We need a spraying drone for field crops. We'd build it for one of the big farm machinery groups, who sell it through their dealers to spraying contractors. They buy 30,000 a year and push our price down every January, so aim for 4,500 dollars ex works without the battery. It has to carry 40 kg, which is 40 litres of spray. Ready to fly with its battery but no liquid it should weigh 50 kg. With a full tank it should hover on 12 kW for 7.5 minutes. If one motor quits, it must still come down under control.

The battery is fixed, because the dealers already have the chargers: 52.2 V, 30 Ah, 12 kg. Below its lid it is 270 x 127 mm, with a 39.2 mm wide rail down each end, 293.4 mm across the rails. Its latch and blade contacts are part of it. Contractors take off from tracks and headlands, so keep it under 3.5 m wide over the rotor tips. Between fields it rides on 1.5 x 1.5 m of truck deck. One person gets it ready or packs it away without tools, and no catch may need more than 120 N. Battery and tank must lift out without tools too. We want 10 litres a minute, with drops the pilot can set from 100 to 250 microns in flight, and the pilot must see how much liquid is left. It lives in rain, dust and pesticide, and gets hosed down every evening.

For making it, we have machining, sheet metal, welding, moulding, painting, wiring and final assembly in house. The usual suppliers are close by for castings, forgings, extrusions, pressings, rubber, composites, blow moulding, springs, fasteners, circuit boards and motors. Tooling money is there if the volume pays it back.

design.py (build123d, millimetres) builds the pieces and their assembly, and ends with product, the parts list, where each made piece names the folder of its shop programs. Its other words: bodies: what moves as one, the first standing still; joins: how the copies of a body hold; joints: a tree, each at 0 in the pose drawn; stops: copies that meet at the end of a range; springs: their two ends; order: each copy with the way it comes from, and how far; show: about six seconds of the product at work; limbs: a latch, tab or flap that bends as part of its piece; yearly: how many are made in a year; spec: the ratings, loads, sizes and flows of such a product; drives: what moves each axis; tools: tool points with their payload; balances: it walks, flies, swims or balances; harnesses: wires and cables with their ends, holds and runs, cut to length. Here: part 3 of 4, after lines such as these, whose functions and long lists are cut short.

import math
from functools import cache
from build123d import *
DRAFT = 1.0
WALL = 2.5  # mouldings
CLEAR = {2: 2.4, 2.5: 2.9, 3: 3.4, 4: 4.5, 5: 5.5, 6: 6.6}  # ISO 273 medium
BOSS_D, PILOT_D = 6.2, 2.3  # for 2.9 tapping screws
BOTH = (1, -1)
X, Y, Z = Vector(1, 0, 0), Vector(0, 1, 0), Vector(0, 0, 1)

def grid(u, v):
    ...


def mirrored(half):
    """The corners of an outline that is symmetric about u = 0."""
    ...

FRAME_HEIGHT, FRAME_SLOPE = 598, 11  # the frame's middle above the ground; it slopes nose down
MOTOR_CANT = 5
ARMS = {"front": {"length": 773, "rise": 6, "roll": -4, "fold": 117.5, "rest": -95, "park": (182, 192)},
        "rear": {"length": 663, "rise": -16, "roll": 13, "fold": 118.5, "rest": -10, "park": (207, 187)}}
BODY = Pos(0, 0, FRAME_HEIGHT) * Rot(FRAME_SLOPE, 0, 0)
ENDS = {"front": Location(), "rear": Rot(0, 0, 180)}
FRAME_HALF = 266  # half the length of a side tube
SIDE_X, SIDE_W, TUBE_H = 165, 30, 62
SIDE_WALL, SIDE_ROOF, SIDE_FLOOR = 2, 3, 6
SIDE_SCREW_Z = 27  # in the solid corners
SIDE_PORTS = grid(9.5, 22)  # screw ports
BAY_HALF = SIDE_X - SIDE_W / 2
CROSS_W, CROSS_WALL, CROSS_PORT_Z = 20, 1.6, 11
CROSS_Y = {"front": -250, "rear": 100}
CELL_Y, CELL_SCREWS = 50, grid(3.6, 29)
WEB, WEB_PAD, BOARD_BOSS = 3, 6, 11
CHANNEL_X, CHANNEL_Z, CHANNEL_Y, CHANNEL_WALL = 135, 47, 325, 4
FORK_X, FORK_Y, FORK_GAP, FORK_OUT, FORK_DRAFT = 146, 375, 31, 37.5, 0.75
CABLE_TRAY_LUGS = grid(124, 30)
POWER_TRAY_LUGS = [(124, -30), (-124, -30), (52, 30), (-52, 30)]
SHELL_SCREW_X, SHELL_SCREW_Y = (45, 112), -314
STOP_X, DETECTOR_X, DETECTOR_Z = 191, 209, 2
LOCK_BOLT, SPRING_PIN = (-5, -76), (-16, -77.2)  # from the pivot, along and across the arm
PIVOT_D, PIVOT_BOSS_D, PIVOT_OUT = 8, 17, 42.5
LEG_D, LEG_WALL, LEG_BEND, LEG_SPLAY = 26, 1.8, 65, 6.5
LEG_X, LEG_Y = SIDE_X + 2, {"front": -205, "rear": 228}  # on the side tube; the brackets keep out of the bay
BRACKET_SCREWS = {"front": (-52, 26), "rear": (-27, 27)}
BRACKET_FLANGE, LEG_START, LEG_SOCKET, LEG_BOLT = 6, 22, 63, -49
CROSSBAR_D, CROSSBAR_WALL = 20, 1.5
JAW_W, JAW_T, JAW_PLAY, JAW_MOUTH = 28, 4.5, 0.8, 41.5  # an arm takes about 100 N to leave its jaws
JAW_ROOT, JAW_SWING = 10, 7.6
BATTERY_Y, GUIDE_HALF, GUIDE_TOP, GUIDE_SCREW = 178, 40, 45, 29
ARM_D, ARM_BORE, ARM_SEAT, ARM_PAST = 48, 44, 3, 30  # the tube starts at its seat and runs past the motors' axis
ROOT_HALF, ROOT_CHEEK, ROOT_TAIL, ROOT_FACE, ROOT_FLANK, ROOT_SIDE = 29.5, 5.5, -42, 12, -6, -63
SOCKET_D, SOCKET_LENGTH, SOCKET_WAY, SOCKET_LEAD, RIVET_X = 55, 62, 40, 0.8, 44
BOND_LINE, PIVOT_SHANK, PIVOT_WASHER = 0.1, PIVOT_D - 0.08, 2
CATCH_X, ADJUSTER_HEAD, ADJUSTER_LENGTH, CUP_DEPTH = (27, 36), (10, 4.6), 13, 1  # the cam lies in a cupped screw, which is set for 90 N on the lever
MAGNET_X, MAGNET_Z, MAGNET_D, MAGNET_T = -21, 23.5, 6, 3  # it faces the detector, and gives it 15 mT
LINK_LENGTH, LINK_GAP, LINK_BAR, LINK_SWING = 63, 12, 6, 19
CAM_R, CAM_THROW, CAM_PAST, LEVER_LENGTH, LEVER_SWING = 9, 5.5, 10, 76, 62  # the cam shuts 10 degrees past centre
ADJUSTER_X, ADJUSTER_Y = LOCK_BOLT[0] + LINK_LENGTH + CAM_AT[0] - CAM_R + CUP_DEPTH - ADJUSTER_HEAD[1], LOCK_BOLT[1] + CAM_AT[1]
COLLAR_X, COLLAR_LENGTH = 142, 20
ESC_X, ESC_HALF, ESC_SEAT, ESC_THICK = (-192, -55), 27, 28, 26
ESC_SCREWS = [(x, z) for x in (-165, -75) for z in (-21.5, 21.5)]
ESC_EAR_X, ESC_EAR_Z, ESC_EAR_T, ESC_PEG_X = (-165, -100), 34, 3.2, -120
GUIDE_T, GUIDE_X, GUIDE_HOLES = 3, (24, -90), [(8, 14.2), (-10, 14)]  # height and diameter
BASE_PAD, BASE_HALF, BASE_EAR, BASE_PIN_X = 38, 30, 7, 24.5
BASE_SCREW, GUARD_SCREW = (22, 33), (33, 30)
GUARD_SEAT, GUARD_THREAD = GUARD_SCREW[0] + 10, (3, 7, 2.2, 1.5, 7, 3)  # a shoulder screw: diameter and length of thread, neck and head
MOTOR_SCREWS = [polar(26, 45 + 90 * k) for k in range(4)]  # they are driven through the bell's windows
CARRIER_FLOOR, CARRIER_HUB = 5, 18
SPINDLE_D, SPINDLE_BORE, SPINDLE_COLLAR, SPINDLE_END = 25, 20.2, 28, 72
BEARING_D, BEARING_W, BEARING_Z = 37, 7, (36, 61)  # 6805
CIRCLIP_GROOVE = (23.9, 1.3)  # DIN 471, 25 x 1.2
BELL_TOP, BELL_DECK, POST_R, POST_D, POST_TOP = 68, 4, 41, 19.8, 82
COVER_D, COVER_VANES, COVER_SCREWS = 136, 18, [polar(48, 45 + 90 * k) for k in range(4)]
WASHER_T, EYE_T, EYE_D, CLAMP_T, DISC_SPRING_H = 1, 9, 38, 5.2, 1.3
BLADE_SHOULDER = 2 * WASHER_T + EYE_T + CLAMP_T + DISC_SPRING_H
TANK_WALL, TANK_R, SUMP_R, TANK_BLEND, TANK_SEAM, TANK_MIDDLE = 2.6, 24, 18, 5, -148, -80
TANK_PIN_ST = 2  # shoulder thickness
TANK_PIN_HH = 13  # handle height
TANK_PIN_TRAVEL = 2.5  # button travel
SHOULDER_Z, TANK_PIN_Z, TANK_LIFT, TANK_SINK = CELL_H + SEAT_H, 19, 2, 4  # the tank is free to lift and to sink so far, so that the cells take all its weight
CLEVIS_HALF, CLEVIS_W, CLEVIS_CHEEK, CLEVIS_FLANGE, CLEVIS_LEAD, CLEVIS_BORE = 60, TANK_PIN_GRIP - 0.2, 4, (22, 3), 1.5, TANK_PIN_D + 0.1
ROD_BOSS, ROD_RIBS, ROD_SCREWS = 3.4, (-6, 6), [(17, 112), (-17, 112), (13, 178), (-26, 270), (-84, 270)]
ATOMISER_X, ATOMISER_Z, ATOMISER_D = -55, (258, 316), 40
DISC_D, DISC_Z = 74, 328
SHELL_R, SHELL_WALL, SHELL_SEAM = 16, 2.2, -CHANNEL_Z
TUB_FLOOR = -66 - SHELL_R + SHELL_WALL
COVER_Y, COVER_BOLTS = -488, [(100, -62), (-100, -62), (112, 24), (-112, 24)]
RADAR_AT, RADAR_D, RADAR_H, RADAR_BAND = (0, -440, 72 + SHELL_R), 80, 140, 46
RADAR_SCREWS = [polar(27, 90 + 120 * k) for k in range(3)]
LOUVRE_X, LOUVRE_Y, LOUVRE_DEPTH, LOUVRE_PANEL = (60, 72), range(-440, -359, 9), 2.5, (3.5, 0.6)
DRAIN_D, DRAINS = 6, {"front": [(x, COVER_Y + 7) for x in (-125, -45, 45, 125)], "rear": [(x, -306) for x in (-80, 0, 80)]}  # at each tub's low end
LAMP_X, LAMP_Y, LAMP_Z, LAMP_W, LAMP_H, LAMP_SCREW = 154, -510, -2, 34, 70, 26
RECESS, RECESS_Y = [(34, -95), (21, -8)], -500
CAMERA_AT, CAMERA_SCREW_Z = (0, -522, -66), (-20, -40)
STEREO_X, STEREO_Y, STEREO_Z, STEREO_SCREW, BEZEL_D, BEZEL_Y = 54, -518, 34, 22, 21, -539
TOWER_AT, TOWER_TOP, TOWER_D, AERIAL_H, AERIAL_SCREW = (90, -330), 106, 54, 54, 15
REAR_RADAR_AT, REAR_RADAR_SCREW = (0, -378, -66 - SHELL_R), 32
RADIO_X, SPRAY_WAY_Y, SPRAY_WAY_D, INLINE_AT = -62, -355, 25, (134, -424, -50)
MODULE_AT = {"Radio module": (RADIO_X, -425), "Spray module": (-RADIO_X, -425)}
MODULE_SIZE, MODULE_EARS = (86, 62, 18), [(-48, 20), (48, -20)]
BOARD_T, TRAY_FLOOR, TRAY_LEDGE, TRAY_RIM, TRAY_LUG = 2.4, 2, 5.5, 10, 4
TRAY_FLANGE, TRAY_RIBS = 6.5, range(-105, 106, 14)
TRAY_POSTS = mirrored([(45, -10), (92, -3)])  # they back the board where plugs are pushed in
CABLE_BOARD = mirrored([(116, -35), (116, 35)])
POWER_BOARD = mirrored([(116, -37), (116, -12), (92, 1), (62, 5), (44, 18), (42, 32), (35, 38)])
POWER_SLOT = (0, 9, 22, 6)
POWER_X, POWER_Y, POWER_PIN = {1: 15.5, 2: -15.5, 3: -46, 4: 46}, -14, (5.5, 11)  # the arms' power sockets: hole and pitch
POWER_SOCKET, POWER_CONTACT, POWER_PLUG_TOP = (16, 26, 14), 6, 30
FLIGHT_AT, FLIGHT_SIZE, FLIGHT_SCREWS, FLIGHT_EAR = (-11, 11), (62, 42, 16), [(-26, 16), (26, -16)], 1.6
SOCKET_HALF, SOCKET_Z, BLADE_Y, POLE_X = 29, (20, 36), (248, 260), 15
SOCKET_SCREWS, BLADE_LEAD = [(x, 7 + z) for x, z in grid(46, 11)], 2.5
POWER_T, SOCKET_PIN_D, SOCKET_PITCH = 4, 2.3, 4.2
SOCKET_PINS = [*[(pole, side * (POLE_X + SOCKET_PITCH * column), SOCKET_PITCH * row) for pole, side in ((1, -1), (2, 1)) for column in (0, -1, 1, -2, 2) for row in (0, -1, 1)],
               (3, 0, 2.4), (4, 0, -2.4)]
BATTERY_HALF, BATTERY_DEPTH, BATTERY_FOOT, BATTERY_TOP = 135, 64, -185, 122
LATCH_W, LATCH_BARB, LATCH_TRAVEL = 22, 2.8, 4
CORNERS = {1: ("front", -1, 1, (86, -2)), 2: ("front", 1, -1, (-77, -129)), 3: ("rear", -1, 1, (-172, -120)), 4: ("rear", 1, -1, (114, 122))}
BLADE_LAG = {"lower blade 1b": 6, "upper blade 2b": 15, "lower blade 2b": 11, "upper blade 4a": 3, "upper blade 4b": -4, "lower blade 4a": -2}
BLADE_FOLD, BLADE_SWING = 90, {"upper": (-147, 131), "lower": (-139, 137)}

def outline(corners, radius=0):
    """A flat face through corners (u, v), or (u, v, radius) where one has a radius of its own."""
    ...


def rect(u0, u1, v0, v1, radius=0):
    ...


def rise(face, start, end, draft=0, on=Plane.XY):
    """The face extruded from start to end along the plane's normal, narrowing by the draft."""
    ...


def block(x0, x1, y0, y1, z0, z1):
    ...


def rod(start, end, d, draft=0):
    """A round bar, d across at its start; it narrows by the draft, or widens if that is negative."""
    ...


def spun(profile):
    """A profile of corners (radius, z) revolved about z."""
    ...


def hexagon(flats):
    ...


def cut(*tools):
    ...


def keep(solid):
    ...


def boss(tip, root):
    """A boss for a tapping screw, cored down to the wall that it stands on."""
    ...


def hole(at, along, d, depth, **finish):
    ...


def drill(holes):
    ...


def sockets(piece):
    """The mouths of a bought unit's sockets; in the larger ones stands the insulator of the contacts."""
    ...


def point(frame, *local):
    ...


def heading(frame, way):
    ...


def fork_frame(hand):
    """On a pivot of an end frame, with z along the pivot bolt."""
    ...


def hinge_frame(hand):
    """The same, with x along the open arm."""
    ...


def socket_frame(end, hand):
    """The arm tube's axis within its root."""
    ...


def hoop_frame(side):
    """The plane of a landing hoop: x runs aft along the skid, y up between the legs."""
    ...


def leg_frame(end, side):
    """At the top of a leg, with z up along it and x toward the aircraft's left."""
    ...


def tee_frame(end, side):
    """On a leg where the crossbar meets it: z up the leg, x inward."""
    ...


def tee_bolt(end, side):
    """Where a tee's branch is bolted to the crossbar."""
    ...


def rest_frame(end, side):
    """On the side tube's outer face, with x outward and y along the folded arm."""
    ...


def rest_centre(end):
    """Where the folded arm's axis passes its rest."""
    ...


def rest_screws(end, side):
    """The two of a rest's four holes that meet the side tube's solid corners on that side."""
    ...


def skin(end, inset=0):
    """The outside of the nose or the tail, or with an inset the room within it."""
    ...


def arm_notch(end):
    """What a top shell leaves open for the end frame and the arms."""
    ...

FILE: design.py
def well(seat, out, within, size=3):
    """A sunk seat for a screw's head, from the face that it clamps out through the skin."""
    seat = Vector(seat)
    add(rod(seat, seat + out * 70, 11, -DRAFT) & within)
    cut(rod(seat + out * 3, seat + out * 70, 7, -DRAFT), rod(seat - out, seat + out * 4, CLEAR[size]))


def shell_screws(end, up):
    places = SHELL_SCREW_X[:1] if end == "rear" and up > 0 else SHELL_SCREW_X
    return [(side * x, SHELL_SCREW_Y, up * CHANNEL_Z) for x in places for side in BOTH]


def cover_tab(x, z):
    """A tab behind the front cover that takes one of its screws."""
    out = 1 if z > SHELL_SEAM else -1
    tab = rise(rect(x - 7, x + 7, COVER_Y - 1, COVER_Y + 5), z + out * 30, z - out * 6, 0.6) & block(-260, 260, COVER_Y, -200, -120, 200)
    add(tab & skin("front", SHELL_WALL / 2))


def cover_tab_holes(up):
    return [hole((x, COVER_Y, z), Y, 2, 8) for x, z in COVER_BOLTS if (z - SHELL_SEAM) * up > 0]


def louvres(grown=0):
    """The louvres beside the radar, in their sunk panels. They have a floor, which keeps rain and wash water off the modules."""
    (x0, x1), rim = LOUVRE_X, LOUVRE_PANEL[0]
    sunk = lambda side, y0, y1, more, depth: rise(rect(side * (x0 - more), side * (x1 + more), y0 - more, y1 + 5 + more), 95, 45, 0.8) - skin("front", depth + grown)
    return [*[sunk(side, y, y, grown, LOUVRE_DEPTH) for side in BOTH for y in LOUVRE_Y], *[sunk(side, LOUVRE_Y[0], LOUVRE_Y[-1], rim + grown, LOUVRE_PANEL[1]) for side in BOTH]]

def make_top_shell(end, moulded=False):
    with BuildPart() as shell:
        add(skin(end))
        cut(skin(end, SHELL_WALL), arm_notch(end))
        keep(block(-260, 260, COVER_Y, -200, SHELL_SEAM, 200))
        for seat in shell_screws(end, 1):
            well(seat, Z, skin(end, SHELL_WALL / 2))
        if end == "front":
            x, y, z = RADAR_AT
            cut(rod((x, y, z - 5), (x, y, z + 1), 24), *[rod((x + u, y + v, z - 5), (x + u, y + v, z + 1), CLEAR[3]) for u, v in RADAR_SCREWS])
            backing = [block(side * (LOUVRE_X[0] - 2), side * (LOUVRE_X[1] + 2), LOUVRE_Y[0] - 2, LOUVRE_Y[-1] + 7, 40, 95) for side in BOTH]
            add([(patch & skin(end, SHELL_WALL / 2)) - skin(end, LOUVRE_DEPTH + 1.5) for patch in backing])
            cut(*louvres())
            for u, v in COVER_BOLTS[2:]:
                cover_tab(u, v)
            if not moulded:
                drill(cover_tab_holes(1))
        else:
            for side in BOTH:
                x, y = side * TOWER_AT[0], TOWER_AT[1]
                cut(*[rod((x, y + v, TOWER_TOP - 5), (x, y + v, TOWER_TOP + 1), d) for v, d in ((0, 12), (AERIAL_SCREW, CLEAR[3]), (-AERIAL_SCREW, CLEAR[3]))])
    return shell.part


def make_tub(end, moulded=False):
    with BuildPart() as tub:
        add(skin(end))
        cut(skin(end, SHELL_WALL))
        keep(block(-260, 260, COVER_Y, -200, -120, SHELL_SEAM))
        for seat in shell_screws(end, -1):
            well(seat, -Z, skin(end, SHELL_WALL / 2))
        cut(*[rod((*at, TUB_FLOOR - 4), (*at, TUB_FLOOR + 5), DRAIN_D) for at in DRAINS[end]])
        if end == "front":
            for x, y in MODULE_AT.values():
                for u, v in MODULE_EARS:
                    boss((x + u, y + v, TUB_FLOOR + 8), (x + u, y + v, TUB_FLOOR))
            x, y, z = INLINE_AT
            for side, along in grid(1, 18):  # cradles of the front arms' power plugs
                add(Pos(side * x, y + along) * rise(rect(-13, 13, -0.9, 0.9), TUB_FLOOR - 0.5, SHELL_SEAM, 0.6))
                cut(Pos(side * x, y + along) * rise(rect(-8.1, 8.1, -2, 2), z - 17.9, SHELL_SEAM + 1, -0.6))
            cut(rod((0, SPRAY_WAY_Y, TUB_FLOOR - 4), (0, SPRAY_WAY_Y, TUB_FLOOR + 1), SPRAY_WAY_D))  # the spray cable leaves here
            for u, v in COVER_BOLTS[:2]:
                cover_tab(u, v)
            if not moulded:
                drill(cover_tab_holes(-1))
        else:
            x, y, z = REAR_RADAR_AT
            cut(*[rod((x + u, y, z - 1), (x + u, y, z + 4), d) for u, d in ((0, 18), (REAR_RADAR_SCREW, CLEAR[3]), (-REAR_RADAR_SCREW, CLEAR[3]))])
    return tub.part


@cache
def cover_skin(inset):
    """The nose ahead of its seam, with the pockets of both lamps and the camera's recess."""
    (wide, low), (narrow, high) = RECESS
    w, h = LAMP_W / 2 + 1 + inset, LAMP_H / 2 + 1 + inset
    with BuildPart() as body:
        add(skin("front", inset))
        keep(block(-260, 260, -600, COVER_Y + inset, -120, 120))
        cut(*[rise(rect(side * LAMP_X - w, side * LAMP_X + w, LAMP_Z - h, LAMP_Z + h, 6 + inset), 545, -LAMP_Y - inset, DRAFT, Plane.XZ) for side in BOTH])
        cut(rise(outline(mirrored([(wide + 2 + inset, low), (narrow + 2 + inset, high + 2 + inset, 6 + inset)])), 560, -RECESS_Y - inset, 2, Plane.XZ))
    return body.part.solid()


def make_front_cover():
    with BuildPart() as cover:
        add(cover_skin(0))
        cut(cover_skin(SHELL_WALL))
        for x, z in COVER_BOLTS:
            well((x, COVER_Y, z), -Y, cover_skin(SHELL_WALL / 2), 2.5)
        for side in BOTH:
            tip = Vector(side * STEREO_SCREW, STEREO_Y, STEREO_Z)
            add(rod(tip, tip - Y * 30, BOSS_D, -DRAFT) & cover_skin(SHELL_WALL / 2))
            add(rod((side * STEREO_X, BEZEL_Y, STEREO_Z), (side * STEREO_X, STEREO_Y, STEREO_Z), BEZEL_D, -4) - cover_skin(SHELL_WALL / 2))
            cut(rod(tip, tip - Y * 13, PILOT_D), rod((side * STEREO_X, STEREO_Y, STEREO_Z), (side * STEREO_X, -560, STEREO_Z), 15, -DRAFT))
            cut(*[rod((side * LAMP_X, LAMP_Y + 4, LAMP_Z + v), (side * LAMP_X, LAMP_Y - 1, LAMP_Z + v), d) for v, d in ((0, 12), (LAMP_SCREW, CLEAR[3]), (-LAMP_SCREW, CLEAR[3]))])
        cut(*[rod((0, RECESS_Y + 4, z), (0, RECESS_Y - 1, z), d) for z, d in ((CAMERA_SCREW_Z[0], CLEAR[3]), (sum(CAMERA_SCREW_Z) / 2, 10), (CAMERA_SCREW_Z[1], CLEAR[3]))])
    return cover.part


def make_radar_base():
    """A wedge that stands the radome upright on the sloping nose."""
    with BuildPart() as base:
        add(Rot(-FRAME_SLOPE, 0, 0) * spun([(0, -12), (RADAR_D / 2 + 6, -12), (RADAR_D / 2 + 0.5, RADAR_BAND), (0, RADAR_BAND)]))
        keep(block(-60, 60, -60, 60, 0, 80))
        cut(*[rod((*at, -1), (*at, 8), 3) for at in RADAR_SCREWS])
        sockets("Radar base")
    return base.part


def make_radome():
    with BuildPart() as dome:
        add(Rot(-FRAME_SLOPE, 0, 0) * spun([(0, RADAR_BAND), (RADAR_D / 2 + 0.5, RADAR_BAND), (RADAR_D / 2 - 1, RADAR_H, 7), (0, RADAR_H)]))
    return dome.part


def make_rear_radar():
    with BuildPart() as radar:
        add(rise(rect(-46, 46, -32, 32, 12), 0, -42, 6))
        fillet(radar.edges().group_by(Axis.Z)[0], 5)
        cut(*[rod((side * REAR_RADAR_SCREW, 0, 1), (side * REAR_RADAR_SCREW, 0, -8), 3) for side in BOTH])
        sockets("Rear radar")
    return radar.part


def make_positioning_antenna():
    with BuildPart() as antenna:
        add(spun([(0, 0), (23, 0), (21, AERIAL_H, 6), (0, AERIAL_H)]))
        cut(*[rod((0, way * AERIAL_SCREW, -1), (0, way * AERIAL_SCREW, 8), 3) for way in BOTH])
        sockets("Positioning antenna")
    return antenna.part


def make_lamp():
    with BuildPart() as lamp:
        add(rise(rect(-LAMP_W / 2, LAMP_W / 2, -LAMP_H / 2, LAMP_H / 2, 5), 0, 16))
        for up in BOTH:
            cut(rod((0, up * 16, 12), (0, up * 16, 17), 19), rod((0, up * LAMP_SCREW, -1), (0, up * LAMP_SCREW, 8), 3))
        sockets("Lamp")
    return lamp.part


def make_lamp_lens():
    with BuildPart() as lens:
        add(spun([(0, 12), (9.5, 12), (9.5, 18, 2), (0, 18)]))
    return lens.part


def make_stereo_camera():
    with BuildPart() as camera:
        add(rise(rect(-STEREO_X - 9, STEREO_X + 9, -10, 10, 5), 0, -14))
        for side in BOTH:
            add(rod((side * STEREO_X, 0, 0), (side * STEREO_X, 0, 19), 14.4))
            cut(rod((side * STEREO_X, 0, 17), (side * STEREO_X, 0, 20), 9))
            cut(rod((side * STEREO_SCREW, 0, 1), (side * STEREO_SCREW, 0, -4), 3.2), rod((side * STEREO_SCREW, 0, -3), (side * STEREO_SCREW, 0, -15), 8))
        sockets("Stereo camera")
    return camera.part


def make_camera_gimbal():
    """Its origin is on the tilt axis."""
    _, y, z = CAMERA_AT
    back = RECESS_Y - y
    with BuildPart() as gimbal:
        add(block(-18, 18, back - 9, back, 20, CAMERA_SCREW_Z[0] - z + 5))
        add([rise(outline([(-9, -9, 8), (9, -9, 8), (back, 20), (back, 30), (0, 30, 8)]), side * 14.2, side * 21, on=Plane.YZ) for side in BOTH])
        cut(rod((-19, 0, 0), (19, 0, 0), 8.1), *[rod((0, back + 1, v - z), (0, back - 8, v - z), 3) for v in CAMERA_SCREW_Z])
        sockets("Camera gimbal")
    return gimbal.part


def make_camera_head():
    with BuildPart() as head:
        add([rod((-14, 0, 0), (14, 0, 0), 30), rod((-18.9, 0, 0), (18.9, 0, 0), 8), rod((0, 0, 0), (0, -19, 0), 18)])
        cut(rod((0, -17.5, 0), (0, -20, 0), 12))
    return head.part


def make_module(name):
    """The sealed case of the radio or the spray controller; its origin is under its ears."""
    length, width, height = MODULE_SIZE
    with BuildPart() as module:
        add(rise(rect(-length / 2, length / 2, -width / 2, width / 2, 5), -6, height - 6))
        cut(rise(rect(-30, 8, -22, 6, 2), height - 6.6, height), *[rod((*at, height - 7.5), (*at, height), 4) for at in grid(length / 2 - 4, width / 2 - 4)])  # the lid's panel and screws
        for u, v in MODULE_EARS:
            add(rise(rect(u - 8, u + 8, v - 5, v + 5, 4), 0, 3))
            cut(rod((u, v, -1), (u, v, 4), 3.2))
        sockets(name)
    return module.part


def make_flight_module():
    length, width, height = FLIGHT_SIZE
    with BuildPart() as module:
        add(rise(rect(-length / 2, length / 2, -width / 2, width / 2, 3), 0, height))
        fillet(module.edges().group_by(Axis.Z)[-1], 2.5)
        cut(block(-21, 21, -6, 6, -1, 11))  # it plugs onto a header
        cut(rise(rect(-27.2, -23.8, -16.5, -7.5, 1.5), height - 6, height), block(-20.6, -20, -width, width, height - 0.6, height))  # service port, and the lid's seam
        for at in FLIGHT_SCREWS:
            cut(rod((*at, -1), (*at, height), 3.2), rod((*at, FLIGHT_EAR), (*at, height + 1), 7.4))
    return module.part


# Boards


def make_cable_board():
    with BuildPart() as board:
        add(rise(outline(CABLE_BOARD), 0, BOARD_T))
        with Locations(*flight_screws()):
            Hole(1.6)
    return board.part


def make_power_board():
    with BuildPart() as board:
        with BuildSketch():
            add(outline(POWER_BOARD))
            with Locations(POWER_SLOT[:2]):
                SlotOverall(*POWER_SLOT[2:], mode=Mode.SUBTRACT)
            with Locations(*[(x, POWER_Y + up * POWER_PIN[1] / 2) for x in POWER_X.values() for up in BOTH]):
                Circle(POWER_PIN[0] / 2, mode=Mode.SUBTRACT)
            with Locations(*[(u, sum(SOCKET_Z) / 2 + v) for _, u, v in SOCKET_PINS]):
                Circle(SOCKET_PIN_D / 2, mode=Mode.SUBTRACT)
        extrude(amount=POWER_T)
    return board.part


def flight_screws():
    return [(FLIGHT_AT[0] + u, FLIGHT_AT[1] + v) for u, v in FLIGHT_SCREWS]


def make_board_tray(corners, lugs, socket=False):
    """The board lies on a ledge within the rim, and is potted there."""
    grown = lambda by: outline([(v.X, v.Y) for v in (e @ 0 for e in outline(corners).outer_wire().offset_2d(by, kind=Kind.INTERSECTION).order_edges())])
    with BuildPart() as tray:
        add(rise(grown(2.6), 0, TRAY_RIM, DRAFT))
        add([rise(rect(x - math.copysign(13, x), x + math.copysign(7, x), y - 7, y + 7, 6), 0, TRAY_LUG, DRAFT) for x, y in lugs])
        if not socket:
            x, y = corners[1]
            add(rise(rect(4 - x, x - 4, -y - TRAY_FLANGE, y + TRAY_FLANGE, 2), 0, TRAY_FLOOR, DRAFT))
            add([rise(rect(u - 0.8, u + 0.8, 0.3 - y - TRAY_FLANGE, y + TRAY_FLANGE - 0.3), 1, TRAY_RIM - 1, DRAFT) for u in TRAY_RIBS])
            cut(rise(rect(-5.5, 5.5, y + 2.7, y + TRAY_FLANGE + 1), -1, TRAY_FLOOR + 1, -DRAFT))  # the front load cell's lead passes here
        cut(rise(grown(0.4), TRAY_RIM + 1, TRAY_LEDGE, DRAFT), rise(grown(-1.2), TRAY_LEDGE + 1, TRAY_FLOOR, DRAFT))
        cut(*[rod((*at, -1), (*at, TRAY_LUG + 1), CLEAR[4], -DRAFT) for at in lugs])
        if socket:
            cut(block(-SOCKET_HALF - 0.5, SOCKET_HALF + 0.5, SOCKET_Z[0] - 0.5, SOCKET_Z[1] + 0.4, -1, 3))
        else:
            add([rod((*at, TRAY_LEDGE), (*at, 1), BOSS_D + 1, -DRAFT) for at in flight_screws()])
            add([rod((*at, TRAY_LEDGE), (*at, 1), 3, -DRAFT) for at in TRAY_POSTS])
            cut(*[rod((*at, -1), (*at, TRAY_LEDGE), PILOT_D) for at in flight_screws()])
    return tray.part


def oval(inset):
    """The outline of a power socket."""
    return SlotOverall(POWER_SOCKET[1] - 2 * inset, POWER_SOCKET[0] - 2 * inset, rotation=90).face()


def make_power_socket():
    """Its origin is on the board."""
    (wide, _, high), (bore, pitch) = POWER_SOCKET, POWER_PIN
    outside, inside = oval(0), oval(1.8)
    with BuildPart() as socket:
        add([rise(outside, 0, high), rise(outline([(wide / 2 - 0.5, 8), (wide / 2 + 0.7, 8), (wide / 2 - 0.5, 12)]), -3, 3, on=Plane.XZ)])
        cut(rise(inside, 4, high))
        for y in (-pitch / 2, pitch / 2):
            add([rod((0, y, 3), (0, y, high - 2), POWER_CONTACT), rod((0, y, 1), (0, y, -POWER_T - 1), bore - 0.3)])
    return socket.part


def make_power_plug():
    """Its nose seals in the socket, and its latch takes the socket's barb."""
    side, high, pitch = POWER_SOCKET[0] / 2, POWER_SOCKET[2], POWER_PIN[1]
    outside, nose = oval(0), oval(1.9)
    latch = [(-0.5, 24), (2.1, 24), (2.1, 5), (0.9, 5), (0.1, 7.9), (0.9, 7.9), (0.9, 21), (-0.5, 21)]
    with BuildPart() as plug:
        add([rise(outside, high, POWER_PLUG_TOP), rise(nose, 4.2, high), rise(outline([(side + x, z) for x, z in latch]), -3, 3, on=Plane.XZ)])
        cut(*[rod((0, y, 4), (0, y, high - 1), POWER_CONTACT) for y in (-pitch / 2, pitch / 2)])
    return plug.part


def make_battery_socket():
    """Its flange is screwed to the end frame and shuts the tray's window; its pins are soldered in the power board. In the frame's coordinates."""
    web, tray, (low, top), (y0, y1) = FRAME_HALF + WEB, FRAME_HALF + BOARD_BOSS, SOCKET_Z, BLADE_Y
    flange = mirrored([(52, -10, 4), (52, 23, 3), (SOCKET_HALF + 5, 23, 3), (SOCKET_HALF + 5, top + 3, 2)])
    with BuildPart() as socket:
        add(rise(outline([(y0 - 4, low - 17), (web + 1, low - 27), (web + 1, low), (tray + TRAY_LEDGE, low), (tray + TRAY_LEDGE, top), (y0 - 4, top)]), -SOCKET_HALF, SOCKET_HALF, on=Plane.YZ))
        add(rise(outline(flange), -web, -tray, on=Plane.XZ))
        for side in BOTH:
            cut(Pos(side * POLE_X, 0, 0) * contact_body(), Pos(side * POLE_X, 0, 0) * rise(rect(-9.5, 9.5, y0 - 0.5, y1 + 0.5), top - 3, top + 1, -40))  # funnels
        cut(*[rod((x, web, z), (x, tray, z), 4) for x, z in SOCKET_SCREWS])
    return socket.part


def contact_body():
    return block(-10, 10, BLADE_Y[0] - 1.5, BLADE_Y[1] + 1.5, SOCKET_Z[0] - 14, SOCKET_Z[1] - 3)


def make_battery_contact():
    """Its sprung leaves grip the blade's sides, and give more than the battery's play in its guides."""
    with BuildPart() as contact:
        add(contact_body())
        cut(block(-9, 9, BLADE_Y[0] - 0.8, BLADE_Y[1] + 0.8, SOCKET_Z[0] - 13, SOCKET_Z[1] + 1))
    return contact.part


def battery_latch(travel=0, play=0):
    """The latch's bolt, or the room that it sweeps: a thumb pad beside the handle, a barb under the left guide, and a foot that keeps it in the case."""
    face, under = BAY_HALF - 3, -TUBE_H / 2 - 0.05
    back, low, high = face - 9 - travel, under - 14 - play, BATTERY_TOP - 16 + play
    bolt = [(back, low), (face - 1, low), (face + LATCH_BARB, under - 2), (face + LATCH_BARB, under), (face - 1, under), (face - 1, high - 36), (BAY_HALF + 3, high - 32), (BAY_HALF + 3, high, 2), (back, high)]
    across = lambda face, half: rise(face, -BATTERY_Y - half - play, -BATTERY_Y + half + play, on=Plane.XZ)
    return across(rect(back, BAY_HALF + 5, low, high) if play else outline(bolt), LATCH_W / 2) + across(rect(back, face - 6, low, high), LATCH_W / 2 + 3)


def make_battery_latch():
    with BuildPart() as latch:
        add(battery_latch())
    return latch.part


def make_battery():
    """In the frame's coordinates."""
    y0, y1 = BATTERY_Y - BATTERY_DEPTH, BATTERY_Y + BATTERY_DEPTH
    face, tip = BAY_HALF - 3, SOCKET_Z[0] - 11  # of the guides, and of the blades
    with BuildPart() as battery:
        add(rise(rect(-BAY_HALF, BAY_HALF, y0, FRAME_HALF - 3, 14), GUIDE_TOP, BATTERY_TOP))
        chamfer(battery.edges().group_by(Axis.Z)[-1], 9)
        add(rise(rect(-BATTERY_HALF, BATTERY_HALF, y0 + 1, y1, 12), BATTERY_FOOT, GUIDE_TOP))
        chamfer(battery.edges().group_by(Axis.Z)[0], 7)
        cut(*[block(x - 9, x + 9, y, y + 6, BATTERY_FOOT + 20, -10) for x in range(-100, 101, 40) for y in (y0 - 2, y1 - 3)])  # cooling channels
        cut(*[block(x - 3, x + 3, BATTERY_Y + y - 11, BATTERY_Y + y + 11, BATTERY_FOOT + 16, -40) for x, y in grid(BATTERY_HALF, 37)])  # panels between its corner ribs
        for side in BOTH:
            rail = [(BATTERY_HALF - 8, GUIDE_TOP), (face - 0.3, GUIDE_TOP), (face - 0.3, BATTERY_FOOT + 14), (face - 7, BATTERY_FOOT), (BATTERY_HALF - 8, BATTERY_FOOT)]
            add(rise(outline([(side * x, z) for x, z in rail]), -BATTERY_Y - 19.6, -BATTERY_Y + 19.6, on=Plane.XZ))
            blade = rect(side * POLE_X - 9, side * POLE_X + 9, *BLADE_Y)
            add([rise(blade, tip + BLADE_LEAD, GUIDE_TOP), rise(blade, tip + BLADE_LEAD, tip, 30)])
        handle = [(85, BATTERY_TOP - 1), (55, BATTERY_TOP + 38, 25), (-55, BATTERY_TOP + 38, 25), (-85, BATTERY_TOP - 1), (-70, BATTERY_TOP - 1), (-49, BATTERY_TOP + 27, 16), (49, BATTERY_TOP + 27, 16), (70, BATTERY_TOP - 1)]
        add(rise(outline(handle), -BATTERY_Y - 24, -BATTERY_Y + 4, on=Plane.XZ))
        cut(battery_latch(LATCH_TRAVEL, 0.2))
    return battery.part


# Standard parts


def make_screw(name):
    """Its origin is under the head; the shank points to -z."""
    standard, size = name.split()
    d, length = map(float, size.lstrip("M").split("x"))
    head = {"ISO4762": 1.5 * d + 1, "ISO7380": 1.9 * d, "ISO7045": 2 * d, "TAPPING": 1.9 * d}[standard] / 2
    high = {"ISO4762": 1, "ISO7380": 0.55, "ISO7045": 0.8, "TAPPING": 0.83}[standard] * d
    crown = [(head, high)] if standard == "ISO4762" else [(head, 0.3 * high), (0.55 * head, high)]
    with BuildPart() as screw:
        add(spun([(0, -length), (d / 2, -length), (d / 2, 0), (head, 0), *crown, (0, high)]))
        cut(rise(hexagon(0.7 * d), 0.45 * high, high + 1))
    return screw.part


def make_nut(d, flats, high):
    with BuildPart() as nut:
        add(rise(hexagon(flats), 0, high))
        Hole(d / 2)
    return nut.part


def make_ring(bore, outside, thick):
    """A washer, or one ring of a bearing."""
    with BuildPart() as ring:
        with BuildSketch():
            Circle(outside / 2)
            Circle(bore / 2, mode=Mode.SUBTRACT)
        extrude(amount=thick)
    return ring.part


def make_pin(d, length):
    with BuildPart() as pin:
        Cylinder(d / 2, length, align=(Align.CENTER, Align.CENTER, Align.MIN))
        chamfer(pin.edges().filter_by(GeomType.CIRCLE), 0.1 * d)
    return pin.part


def make_o_ring(bore, cord):
    with BuildPart() as ring:
        Torus((bore + cord) / 2, cord / 2)
    return ring.part


def make_circlip():
    inner = CIRCLIP_GROOVE[0] / 2
    with BuildPart() as clip:
        with BuildSketch():
            with Locations((0, 0.6)):
                Circle(inner + 2.4)
            with Locations((0, -inner - 1)):
                Rectangle(12.2, 5)
            Circle(inner, mode=Mode.SUBTRACT)
            Rectangle(4.2, 20, align=(Align.CENTER, Align.MAX), mode=Mode.SUBTRACT)
        extrude(amount=1.2)
    return clip.part


def make_shoulder_screw(d, shoulder):
    """Its origin is at the shoulder's end."""
    size, length, waist, neck, head, high = GUARD_THREAD
    r = d / 2 - 0.01
    with BuildPart() as screw:
        add(spun([(0, -length), (size / 2, -length), (size / 2, -neck), (waist / 2, -neck), (waist / 2, 0), (r, 0), (r, shoulder), (head / 2, shoulder), (head / 2, shoulder + high), (0, shoulder + high)]))
        cut(rise(hexagon(d / 2), shoulder + 0.45 * high, shoulder + high + 1))
    return screw.part


def make_disc_spring():
    """As fitted; it is 1.8 high when free, and has 0.5 of travel each way."""
    with BuildPart() as spring:
        add(spun([(14, 0), (14, 0.8), (7.1, DISC_SPRING_H), (7.1, DISC_SPRING_H - 0.8)]))
    return spring.part


def make_grommet():
    r = SPRAY_WAY_D / 2
    with BuildPart() as grommet:
        add(spun([(r - 3, 2, 0.4), (r + 3, 2, 0.8), (r + 3, 0), (r, 0), (r, -SHELL_WALL), (r + 3, -SHELL_WALL), (r + 3, -4, 0.8), (r - 3, -4, 0.4)]))
    return grommet.part


def make_rivet():
    grip = (SOCKET_D - ARM_BORE) / 2
    with BuildPart() as rivet:
        add(spun([(0, 1.7), (2.4, 1.5), (4.2, 0.6), (4.2, 0), (2, 0), (2, -grip - 0.1), (2.9, -grip - 0.5), (2.2, -grip - 4), (0, -grip - 4)]))
    return rivet.part


# Layout: where each copy lies, what holds it, and the order in which it is fitted

PLACES, BODIES = {}, {"frame": []}
ORDER, JOINS, JOINTS, STOPS, DRIVES, SPRINGS, LIMBS = [], [], [], [], [], [], []


def place(piece, where, body="frame"):
    PLACES.setdefault(piece, []).append(where)
    copy = f"{piece}-{len(PLACES[piece])}"
    BODIES.setdefault(body, []).append(copy)
    return copy


def put(copies, way=None, travel=0, steps=ORDER):
    steps.append({"put": copies, **({"from": way, "travel": travel} if way else {})})


def fit(piece, where, way=None, travel=0, body="frame", steps=ORDER):
    """One copy in a step of its own; way is the side that it comes from, in its own coordinates."""
    copy = place(piece, where, body)
    put([copy], way and heading(where, way), travel, steps)
    return copy


def seat(frame, at, out):
    return frame * Plane(at, z_dir=out).location


def fasten(piece, frame, spots, out, body="frame", travel=26, steps=ORDER):
    """Screws, pins or nuts that all come from one side."""
    copies = [place(piece, seat(frame, at, out), body) for at in spots]
    put(copies, heading(frame, out), travel, steps)
    return copies


def group(name):
    ORDER.append({"group": name, "steps": []})
    return ORDER[-1]["steps"]


def join(how, first, *others):
    JOINS.extend([other, first, how] for other in others)


def hinge(name, on, frame, axis=Z, **words):
    JOINTS.append({"name": name, "type": "hinge", "on": on, "moves": name, "at": frame.position, "axis": heading(frame, axis), **words})


def handed(piece, hand):
    return f"{piece} {'A' if hand > 0 else 'B'}"


def arm_frames(k):
    """The hinge, the tube in its root, the tube at the motors, and the motors' axis."""
    end, hand = CORNERS[k][:2]
    pivot = BODY * ENDS[end] * hinge_frame(hand)
    tube = pivot * socket_frame(end, hand)
    tip = tube * Pos(ARMS[end]["length"], 0, 0) * Rot(hand * ARMS[end]["roll"], 0, 0)
    return pivot, tube, tip, tip * Rot(0, -MOTOR_CANT, 0)


FLIPS = {"upper": Location(), "lower": Rot(180, 0, 0)}
SIDES = {1: "left", -1: "right"}
END_FRAMES = {"front": "End frame-1", "rear": "End frame-2"}
ROOTS = {k: f"Root {end} {SIDES[hand if end == 'front' else -hand]}" for k, (end, hand, _, _) in CORNERS.items()}
CELLS = [Pos(0, CROSS_Y["front"], TUBE_H / 2) * Rot(0, 0, 90), *[Pos(side * SIDE_X, CELL_Y, TUBE_H / 2) for side in BOTH]]
TANK_LOCKS = {side: BODY * Pos(side * SIDE_X, TANK_MIDDLE, TUBE_H / 2) for side in BOTH}


def motor_frame(k, level):
    return arm_frames(k)[3] * FLIPS[level] * Pos(0, 0, BASE_PAD)


def tray_frame(end):
    return BODY * ENDS[end] * Plane.XZ.offset(FRAME_HALF + BOARD_BOSS).location


def facing(x, y, z):
    """On the nose, with z forward."""
    return BODY * Pos(x, y, z) * Plane.XZ.location


def lay_frame():
    fit("Side tube left", BODY * Pos(SIDE_X, 0, 0))
    for end, y in CROSS_Y.items():
        fit(f"Cross tube {end}", BODY * Pos(0, y, 0), -X, 20)
    fit("Side tube right", BODY * Pos(-SIDE_X, 0, 0), -X, 20)
    for side in BOTH:
        fasten("Cross tube screw", BODY, [(side * (BAY_HALF + SIDE_WALL), y, up * CROSS_PORT_Z) for y in CROSS_Y.values() for up in BOTH], X * side, travel=50)
    for turn in ENDS.values():
        fit("End frame", BODY * turn, -Y, 30)
        fasten("Frame screw", BODY * turn, [(side * SIDE_X + u, -FRAME_HALF - WEB_PAD, v) for side in BOTH for u, v in SIDE_PORTS], -Y)
    for side in BOTH:
        guide = BODY * Plane((side * BAY_HALF, BATTERY_Y, 0), x_dir=Y * -side, z_dir=X * -side).location
        fit("Battery guide", guide, Z, 20)
        fasten("Screw M4x8", guide, [(way * GUIDE_SCREW, SIDE_SCREW_Z, 3) for way in BOTH], Z)
        for end in ENDS:
            rest = BODY * rest_frame(end, side)
            fit(f"Arm rest {end}", rest, X, 20)
            fasten("Screw M4x8", rest, [(3, *at) for at in rest_screws(end, side)], X)


def bolt_through(bolt, frame, at, grip, out, steps=ORDER):
    for piece, way, travel in ((bolt, out, 45), ("Locknut M4", -out, 14)):
        fasten(piece, frame, [Vector(at) + way * grip / 2], way, travel=travel, steps=steps)


def lay_landing_gear():
    for side in BOTH:
        steps = group(f"{SIDES[side]} leg")
        fit("Landing hoop", hoop_frame(side), steps=steps)
        for end in ENDS:
            fit(f"Landing bracket {end} {SIDES[side]}", leg_frame(end, side), Z, 50, steps=steps)
            bolt_through("Leg bolt", leg_frame(end, side), (0, 0, LEG_BOLT), LEG_D + 7.6, X * side, steps)
        put([f"@{SIDES[side]} leg"], heading(BODY, -Z), 30)
        fasten("Screw M5x12", BODY, [(side * SIDE_X, LEG_Y[end] + y, -TUBE_H / 2 - BRACKET_FLANGE) for end in ENDS for y in BRACKET_SCREWS[end]], -Z, travel=14)
    for end in ENDS:
        tees = [tee_frame(end, side) for side in BOTH]
        for side, tee in zip(BOTH, tees):
            fit(handed("Tee clamp", side), tee, Y * side, 25)
        fit(f"Crossbar {end}", Plane((tee_bolt(end, 1) + tee_bolt(end, -1)) / 2, x_dir=X, z_dir=X.cross(heading(tees[0], Y))).location, -Y, 25)
        for side, tee in zip(BOTH, tees):
            fit(handed("Tee clamp", -side), tee, Y * -side, 25)
            for bolt, at, d in (("Leg bolt", tee.position, LEG_D), ("Crossbar bolt", tee_bolt(end, side), CROSSBAR_D)):
                bolt_through(bolt, Location(), at, d + 8, heading(tee, Y * side))


def lay_boards():
    """Each board is potted in its tray once all its pins are soldered."""
    for end, name, lugs in (("front", "Cable", CABLE_TRAY_LUGS), ("rear", "Power", POWER_TRAY_LUGS)):
        at, steps = tray_frame(end), group(f"{name.lower()} board")
        top = at * Pos(0, 0, TRAY_LEDGE)
        tray = fit(f"{name} board tray", at, steps=steps)
        if end == "rear":
            put([place("Battery socket", BODY), *[place("Battery contact", BODY * Pos(side * POLE_X, 0, 0)) for side in BOTH]], heading(BODY, -Y), 20, steps)
        board = fit(f"{name} distribution board", top, Z, 20, steps=steps)
        join("glue", tray, board)
        if end == "front":
            fit("Flight module", top * Pos(*FLIGHT_AT, BOARD_T), Z, 20, steps=steps)
            fasten("Tapping screw", top, [(*spot, BOARD_T + FLIGHT_EAR) for spot in flight_screws()], Z, steps=steps)
        else:
            join("solder", board, *[fit("Power socket", top * Pos(x, POWER_Y, POWER_T), Z, 10, steps=steps) for x in POWER_X.values()])
        put([f"@{name.lower()} board"], heading(at, Z), 90)
        fasten("Screw M4x14", at, [(*lug, TRAY_LUG) for lug in lugs], Z)
    join("solder", board, "Battery socket-1")
    fasten("Screw M4x8", BODY, [(x, FRAME_HALF, z) for x, z in SOCKET_SCREWS], -Y)
    for k, at in enumerate(PLACES["Power socket"], 1):
        join("snap", f"Power socket-{k}", fit("Power plug", at, Z, 15))


def lay_motor(k, level):
    arm, rotor, at = f"arm {k}", f"{level} rotor {k}", motor_frame(k, level)
    up, out = (1 if level == "upper" else -1), heading(at, Z)
    turned = at * Rot(0, 0, up * CORNERS[k][3][up < 0])
    steps = group(f"{level} bell {k}")
    bell = fit("Motor bell", turned, body=rotor, steps=steps)
    ring = fit("Motor magnet ring", turned, -Z, 30, rotor, steps)
    join("glue", bell, ring)
    bearings = [[place("Bearing inner ring", at * Pos(0, 0, z), arm), place("Bearing outer ring", at * Pos(0, 0, z), rotor)] for z in BEARING_Z]
    put(bearings[0], -out, 25, steps)
    fit("Bearing spacer", at * Pos(0, 0, BEARING_Z[0] + BEARING_W), Z, 30, arm, steps)
    put(bearings[1], out, 25, steps)
    steps = group(f"{level} motor {k}")
    carrier = fit("Stator carrier", at, body=arm, steps=steps)
    spindle = fit("Motor spindle", at, Z, 25, arm, steps)
    stator = fit("Motor stator", at, Z, 60, arm, steps)
    join("press", carrier, spindle)
    join("glue", carrier, stator)
    fasten("Screw M4x14", at, [(*spot, CARRIER_FLOOR) for spot in MOTOR_SCREWS], Z, arm, 70, steps)
    put([f"@{level} bell {k}"], out, 60, steps)
    for inner, outer in bearings:
        join("press", bell, outer)
        join("press", spindle, inner)
    join("snap", spindle, fit("Circlip", at * Pos(0, 0, BELL_TOP), Z, 20, arm, steps))
    if up < 0:
        fit("Adapter shaft", at, -Z, 135, arm, steps)
    put([f"@{level} motor {k}"], out, 20)
    if up > 0:
        join("press", spindle, fit("Bearing cap", at * Pos(0, 0, SPINDLE_END), Z, 15, arm))
    else:
        fit("Adapter nut", at * Pos(0, 0, SPINDLE_END), Z, 65, arm)
    fit("Motor top cover", turned * Pos(0, 0, BELL_TOP), Z, 70, rotor)
    fasten("Cover screw", turned, [(*spot, BELL_TOP + 2) for spot in COVER_SCREWS], Z, rotor)
    hinge(rotor, arm, at, Z * up)
    DRIVES.append({"joint": rotor, "by": [stator, ring], "rated": 12, "peak": 19, "speed": 15000})


def lay_blades(k, level):
    """A propeller is stacked on its two bolts, heads down on the bench, and goes on the motor as one."""
    rotor, up = f"{level} rotor {k}", 1 if level == "upper" else -1
    turned = motor_frame(k, level) * Rot(0, 0, up * CORNERS[k][3][up < 0])
    piece, steps = "Blade CCW" if up * CORNERS[k][2] > 0 else "Blade CW", group(f"{level} propeller {k}")
    fit("Blade clamp", turned * Pos(0, 0, POST_TOP + 2 * WASHER_T + EYE_T), body=rotor, steps=steps)
    fasten("Blade spring", turned, [(side * POST_R, 0, POST_TOP + BLADE_SHOULDER - DISC_SPRING_H) for side in BOTH], Z, rotor, 10, steps)
    fasten("Blade bolt", turned, [(side * POST_R, 0, POST_TOP) for side in BOTH], Z, rotor, 40, steps)
    for letter, angle in (("a", 0), ("b", 180)):
        post, name = turned * Rot(0, 0, angle) * Pos(POST_R, 0, POST_TOP), f"{level} blade {k}{letter}"
        lag = BLADE_LAG.get(name, 0)
        washer = fit("Blade washer", post * Pos(0, 0, WASHER_T + EYE_T), -Z, 32, rotor, steps)
        blade = fit(piece, post * Pos(0, 0, WASHER_T + EYE_T / 2) * FLIPS[level] * Rot(0, 0, lag), -Z * up, 34, name, steps)
        fit("Blade washer", post, -Z, 22, rotor, steps)
        hinge(name, rotor, post * Pos(0, 0, WASHER_T + EYE_T / 2), Z * up, range=sorted(CORNERS[k][2] * swing - lag for swing in BLADE_SWING[level]), holds_by=[washer, blade])
    put([f"@{level} propeller {k}"], heading(turned, Z), 25 if up > 0 else 70)

def stowed(k):
    """The settings that let an arm fold: its lock open, and its blades side by side."""
    end, hand, _, angles = CORNERS[k]
    settings = {f"lever {k}": LEVER_SWING, f"link {k}": LINK_SWING}
    for level, angle, park in zip(FLIPS, angles, ARMS[end]["park"]):
        settings |= {f"{level} blade {k}a": BLADE_FOLD, f"{level} blade {k}b": -BLADE_FOLD, f"{level} rotor {k}": (hand * park + 90 - angle) % 360 - 180}
    return {name: angle - BLADE_LAG.get(name, 0) for name, angle in settings.items()}


def jaws(k, angle):
    """An arm's tube spreads the jaws of its rest as it passes them."""
    return {f"{level} jaw {k}": angle for level in FLIPS}


def lay_lock(k, frame):
    end, hand = CORNERS[k][:2]
    pivot = arm_frames(k)[0]
    at = pivot * Pos(LOCK_BOLT[0], hand * LOCK_BOLT[1], 0) * Rot(90 - 90 * hand, 0, 0)
    steps, line = group(f"adjuster {k}"), hand * ADJUSTER_Y
    adjuster = fit("Lock adjuster", seat(pivot, (ADJUSTER_X, line, 0), X), body=f"arm {k}", steps=steps)
    fit("Adjuster nut", seat(pivot, (CATCH_X[1], line, 0), X), -Z, 14, f"arm {k}", steps)
    put([f"@adjuster {k}"], heading(pivot, X), 12)
    tip, steps = at * Pos(LINK_LENGTH, 0, 0), group(f"lock {k}")
    link = fit("Lock link", at, body=f"link {k}", steps=steps)
    lever = fit("Lock lever", tip, X, 25, f"lever {k}", steps)
    join("snap", lever, fit("Lever grip", tip, X, 35, f"lever {k}", steps))
    join("press", link, fit("Cross shaft", tip * Pos(0, 0, -LINK_GAP - LINK_BAR), Z, 40, f"link {k}", steps))
    put([f"@lock {k}"], heading(at, (0.6, -0.8, 0)), 40)
    for up in BOTH:
        coil = at * Pos(0, 0, up * LINK_GAP / 2)
        spring = fit("Lock spring", coil, -Y, 20)
        SPRINGS.append({"copy": spring, "from": ["frame", point(coil, -14, -3.15, -3.9)], "to": [f"link {k}", point(coil, 14, -3.15, 3.9)]})
    fasten("Lock bolt", pivot, [(LOCK_BOLT[0], hand * LOCK_BOLT[1], FORK_OUT)], Z, travel=85)
    fasten("Locknut M4", pivot, [(LOCK_BOLT[0], hand * LOCK_BOLT[1], -FORK_OUT)], -Z)
    pin = fit("Spring pin", pivot * Pos(SPRING_PIN[0], hand * SPRING_PIN[1], -FORK_OUT), Z, 80)
    join("press", frame, pin)
    hinge(f"link {k}", "frame", at, -Z, range=[0, LINK_SWING], after={f"lever {k}": LEVER_SWING})
    hinge(f"lever {k}", f"link {k}", tip, -Z, range=[0, LEVER_SWING], holds_by=[lever, adjuster])
    STOPS.extend({"joint": f"lever {k}", "at": angle, "between": [lever, link]} for angle in (0, LEVER_SWING))
    STOPS.append({"joint": f"link {k}", "at": 0, "between": [link, pin]})


def detector_frame(k):
    end, hand = CORNERS[k][:2]
    return BODY * ENDS[end] * Pos(hand * DETECTOR_X, -FRAME_HALF - WEB_PAD, DETECTOR_Z) * Plane.XZ.location


def lay_arm(k):
    end, hand = CORNERS[k][:2]
    arm, frame = f"arm {k}", END_FRAMES[end]
    pivot, socket, tip, pod = arm_frames(k)
    sensor = detector_frame(k)
    fit("Detector bracket", sensor, Z, 60)
    fasten("Screw M3x8", sensor, [(0, 0, WALL)], Z)
    fit("Arm detector", sensor, Z, 60)
    fasten("Tapping screw", sensor, [(0, 11, 12)], Z)
    fork = BODY * ENDS[end] * fork_frame(hand)
    plates = [fit(handed("Friction plate", hand * up), fork * Rot(0, 90 - 90 * up, 0) * Pos(0, 0, ROOT_HALF), -Z, 6) for up in BOTH]
    for step, up in zip(ORDER[-2:], BOTH):
        step.pop("from"), step.pop("travel")
        step["path"] = [heading(fork, Z * -5 * up), heading(fork, Y * -100)]
    join("press", frame, *plates)
    steps = group(f"root {k}")
    root = fit(ROOTS[k], pivot, body=arm, steps=steps)
    join("glue", root, fit("Detector magnet", seat(pivot, (MAGNET_X, hand * (ROOT_FLANK - MAGNET_T - 0.8), MAGNET_Z), Y * hand), Z, 8, arm, steps))
    put([f"@root {k}"], heading(pivot, X), 80)
    fit("Pivot bolt", pivot * Pos(0, 0, PIVOT_OUT), Z, 100)
    fasten("Pivot washer", pivot, [(0, 0, -PIVOT_OUT)], -Z)
    fasten("Locknut M5", pivot, [(0, 0, -PIVOT_OUT - PIVOT_WASHER)], -Z)
    steps = group(f"tube {k}")
    tube = fit(f"Arm tube {end}", socket, body=arm, steps=steps)
    for within, x, mouth in zip((socket, tip), GUIDE_X, (-Z, Z)):
        join("press", tube, fit("Cable guide", within * Pos(x, 0, 0) * Rot(0, 90, 0), mouth, 130, arm, steps))
    put([f"@tube {k}"], heading(socket, X), 65)
    join("glue", root, tube)
    for up in BOTH:
        join("stake", root, *fasten("Root rivet", socket, [(RIVET_X, 0, up * SOCKET_D / 2)], Z * up, arm))  # blind rivets
    join("glue", tube, fit("Arm collar", socket * Plane((COLLAR_X, 0, 0), x_dir=(0, -hand, 1), z_dir=X).location, Z, ARMS[end]["length"] - 100, arm))
    lay_lock(k, frame)
    join("clamp", tube, *[fit("Controller bracket", tip * flip, Y, 40, arm) for flip in FLIPS.values()])
    for flip in FLIPS.values():
        fasten("Tapping screw", tip * flip, [(x, ESC_EAR_T, ESC_EAR_Z) for x in ESC_EAR_X], Y, arm)
        case, lamp = place("Speed controller", tip * flip, arm), place("Position lamp", tip * flip, arm)
        put([case, lamp], heading(tip * flip, Y), 20)
        fasten("Tapping screw", tip * flip, [(x, ESC_SEAT + 3, z) for x, z in ESC_SCREWS], Y, arm)
    halves = [fit("Motor base", pod * Rot(0, angle, 0), Z, 40, arm) for angle in (0, 180)]
    join("clamp", tube, *halves)
    for half, angle in zip(halves, (0, 180)):
        over = tip * Rot(0, angle, 0)
        join("press", half, fit("Locating pin", over * Pos(BASE_PIN_X, 0, ARM_D / 2 - 3), Z, 20, arm))
        fasten("Screw M4x14", over, [(-BASE_SCREW[0], side * BASE_SCREW[1], BASE_EAR) for side in BOTH], Z, arm)
    for level in FLIPS:
        lay_motor(k, level)
    first = stowed(k) | stowed(5 - k) | jaws(k, JAW_SWING) | ({f"arm {5 - k}": ARMS["rear"]["fold"]} if end == "front" else {})
    hinge(arm, "frame", pivot, Z * hand, range=[0, ARMS[end]["fold"]], after=first, holds_by=[plates[0], root])
    rest = f"Arm rest {end}-{1 if k in (2, 3) else 2}"
    STOPS.extend([{"joint": arm, "at": 0, "between": [root, frame]}, {"joint": arm, "at": ARMS[end]["fold"], "between": [tube, rest]}])
    (x, z), side = rest_centre(end), 1 if k in (2, 3) else -1
    clip, heel = BODY * rest_frame(end, side), x - ARM_D / 2 - JAW_T
    for level, up in zip(FLIPS, BOTH):
        low, high = sorted((z + up * JAW_ROOT, z + up * ARM_D))
        LIMBS.append({"name": f"{level} jaw {k}", "of": rest, "box": [(heel, -JAW_W, low), (x + ARM_D, JAW_W, high)],
                      "at": point(clip, heel + JAW_T * 0.75, 0, z + up * JAW_ROOT), "axis": heading(clip, Y * -up), "range": [0, JAW_SWING]})


def lay_arm_tip(k):
    """What closes an arm's tip once its wires are in."""
    arm, at = f"arm {k}", motor_frame(k, "lower")
    tube = f"Arm tube {CORNERS[k][0]}-{2 - k % 2}"
    join("press", tube, fit("Tube grommet", arm_frames(k)[2] * Pos(ARM_PAST, 0, 0) * Rot(0, 90, 0), Z, 10, arm))
    for level, flip in FLIPS.items():
        guard = arm_frames(k)[3] * flip
        fit("Motor guard", guard, Y, 70, arm)
        fasten("Guard screw", guard, [(0, GUARD_SCREW[0], up * GUARD_SCREW[1]) for up in BOTH], Y, arm, 60)
        lay_blades(k, level)
    if CORNERS[k][0] == "front":
        join("snap", f"Adapter shaft-{k}", fit("Radio antenna", at, Z, 35, arm))
        return
    name = f"atomiser {k}"
    shells = [place(handed("Spray rod", side), at, arm) for side in BOTH]
    past_bolts = lambda side: [heading(at, way) for way in (Y * 14 * side, Z * 5, Y * 40 * side)]
    ORDER.append({"put": shells[1:], "path": past_bolts(-1)})
    motor, shaft = place("Atomiser motor", at * Pos(ATOMISER_X, 0, 0), arm), place("Atomiser shaft", at * Pos(ATOMISER_X, 0, 0), name)
    put([motor, shaft], heading(at, Y), 40)
    ORDER.append({"put": shells[:1], "path": past_bolts(1)})
    join("clamp", f"Adapter shaft-{k}", *shells)
    join("clamp", motor, *shells)
    fasten("Tapping screw", at, [(x, ROD_BOSS, z) for x, z in ROD_SCREWS], Y, arm, 40)
    disc = at * Pos(ATOMISER_X, 0, DISC_Z)
    fit("Atomiser disc", disc, Z, 15, name)
    fasten("Screw M3x8", disc, [(0, 0, 2)], Z, name)
    hinge(name, arm, at * Pos(ATOMISER_X, 0, ATOMISER_Z[1] - 10))
    DRIVES.append({"joint": name, "by": [motor, shaft], "rated": 0.08, "peak": 0.16, "speed": 96000})


def lay_nose_and_tail():
    for end, name in (("front", "Nose"), ("rear", "Tail")):
        at = BODY * ENDS[end]
        fit(f"{name} tub", at, -Z, 20)
        fasten("Screw M3x8", at, [Vector(spot) - Z * 3 for spot in shell_screws(end, -1)], -Z, travel=45)
    join("snap", "Nose tub-1", fit("Nose grommet", BODY * Pos(0, SPRAY_WAY_Y, TUB_FLOOR), -Z, 10))
    for module, (x, y) in MODULE_AT.items():
        at = BODY * Pos(x, y, TUB_FLOOR + 8)
        fit(module, at, Z, 40)
        fasten("Tapping screw", at, [(*ear, 3) for ear in MODULE_EARS], Z)
    at = BODY * ENDS["rear"] * Pos(*REAR_RADAR_AT)
    fit("Rear radar", at, -Z, 20)
    fasten("Screw M3x8", at, [(side * REAR_RADAR_SCREW, 0, SHELL_WALL) for side in BOTH], Z)


def lay_shells():
    steps, at = group("nose shell"), BODY * Pos(*RADAR_AT)
    fit("Nose shell", BODY, steps=steps)
    put([place("Radar base", at), place("Radome", at)], heading(at, Z), 20, steps)
    fasten("Screw M3x8", at, [(*spot, -SHELL_WALL) for spot in RADAR_SCREWS], -Z, steps=steps)
    steps = group("tail shell")
    fit("Tail shell", BODY * ENDS["rear"], steps=steps)
    for side in BOTH:
        at = BODY * ENDS["rear"] * Pos(side * TOWER_AT[0], TOWER_AT[1], TOWER_TOP)
        fit("Positioning antenna", at, Z, 20, steps=steps)
        fasten("Screw M3x8", at, [(0, way * AERIAL_SCREW, -SHELL_WALL) for way in BOTH], -Z, steps=steps)
    for end, name in (("front", "nose"), ("rear", "tail")):
        put([f"@{name} shell"], heading(BODY, Z), 110)
        fasten("Screw M3x8", BODY * ENDS[end], [Vector(spot) + Z * 3 for spot in shell_screws(end, 1)], Z, travel=50)
    steps = group("front cover")
    fit("Front cover", BODY, steps=steps)
    for side in BOTH:
        at = facing(side * LAMP_X, LAMP_Y, LAMP_Z)
        put([place("Lamp", at), *[place("Lamp lens", at * Pos(0, up * 16, 0)) for up in BOTH]], heading(at, Z), 25, steps)
        fasten("Screw M3x8", at, [(0, up * LAMP_SCREW, -SHELL_WALL) for up in BOTH], -Z, steps=steps)
    at = facing(0, STEREO_Y, STEREO_Z)
    fit("Stereo camera", at, -Z, 55, steps=steps)
    fasten("Tapping screw", at, [(side * STEREO_SCREW, 0, -3) for side in BOTH], -Z, steps=steps)
    at = BODY * Pos(*CAMERA_AT)
    gimbal, head = place("Camera gimbal", at), place("Camera head", at, "camera tilt")
    put([gimbal, head], heading(at, -Y), 50, steps)
    fasten("Screw M3x8", BODY, [(0, RECESS_Y + SHELL_WALL, z) for z in CAMERA_SCREW_Z], Y, steps=steps)
    put(["@front cover"], heading(BODY, -Y), 30)
    fasten("Front cover screw", BODY, [(x, COVER_Y - 3, z) for x, z in COVER_BOLTS], -Y, travel=55)
    hinge("camera tilt", "frame", at, X, range=[-15, 75])
    DRIVES.append({"joint": "camera tilt", "by": [gimbal, head], "rated": 0.02, "peak": 0.05, "speed": 90})


def lay_tank_pin(side, clevis):
    at, name = TANK_LOCKS[side] * Plane((side * CLEVIS_W / 2, 0, TANK_PIN_Z), x_dir=Y, z_dir=X * side).location, f"tank pin button {SIDES[side]}"
    pin, handle, button = place("Tank pin", at), place("Tank pin handle", at), place("Tank pin button", at, name)
    ORDER.append({"put": [pin, handle, button], "path": [heading(at, way) for way in (Z * 30, X * 30, Z * 110)]})  # it comes in behind the front arm's rest
    join("snap", clevis, pin)
    JOINTS.append({"name": name, "type": "slide", "on": "frame", "moves": name, "at": point(at, 0, 0, TANK_PIN_ST + TANK_PIN_HH), "axis": heading(at, -Z),
                   "range": [0, TANK_PIN_TRAVEL], "holds_by": [button, handle]})
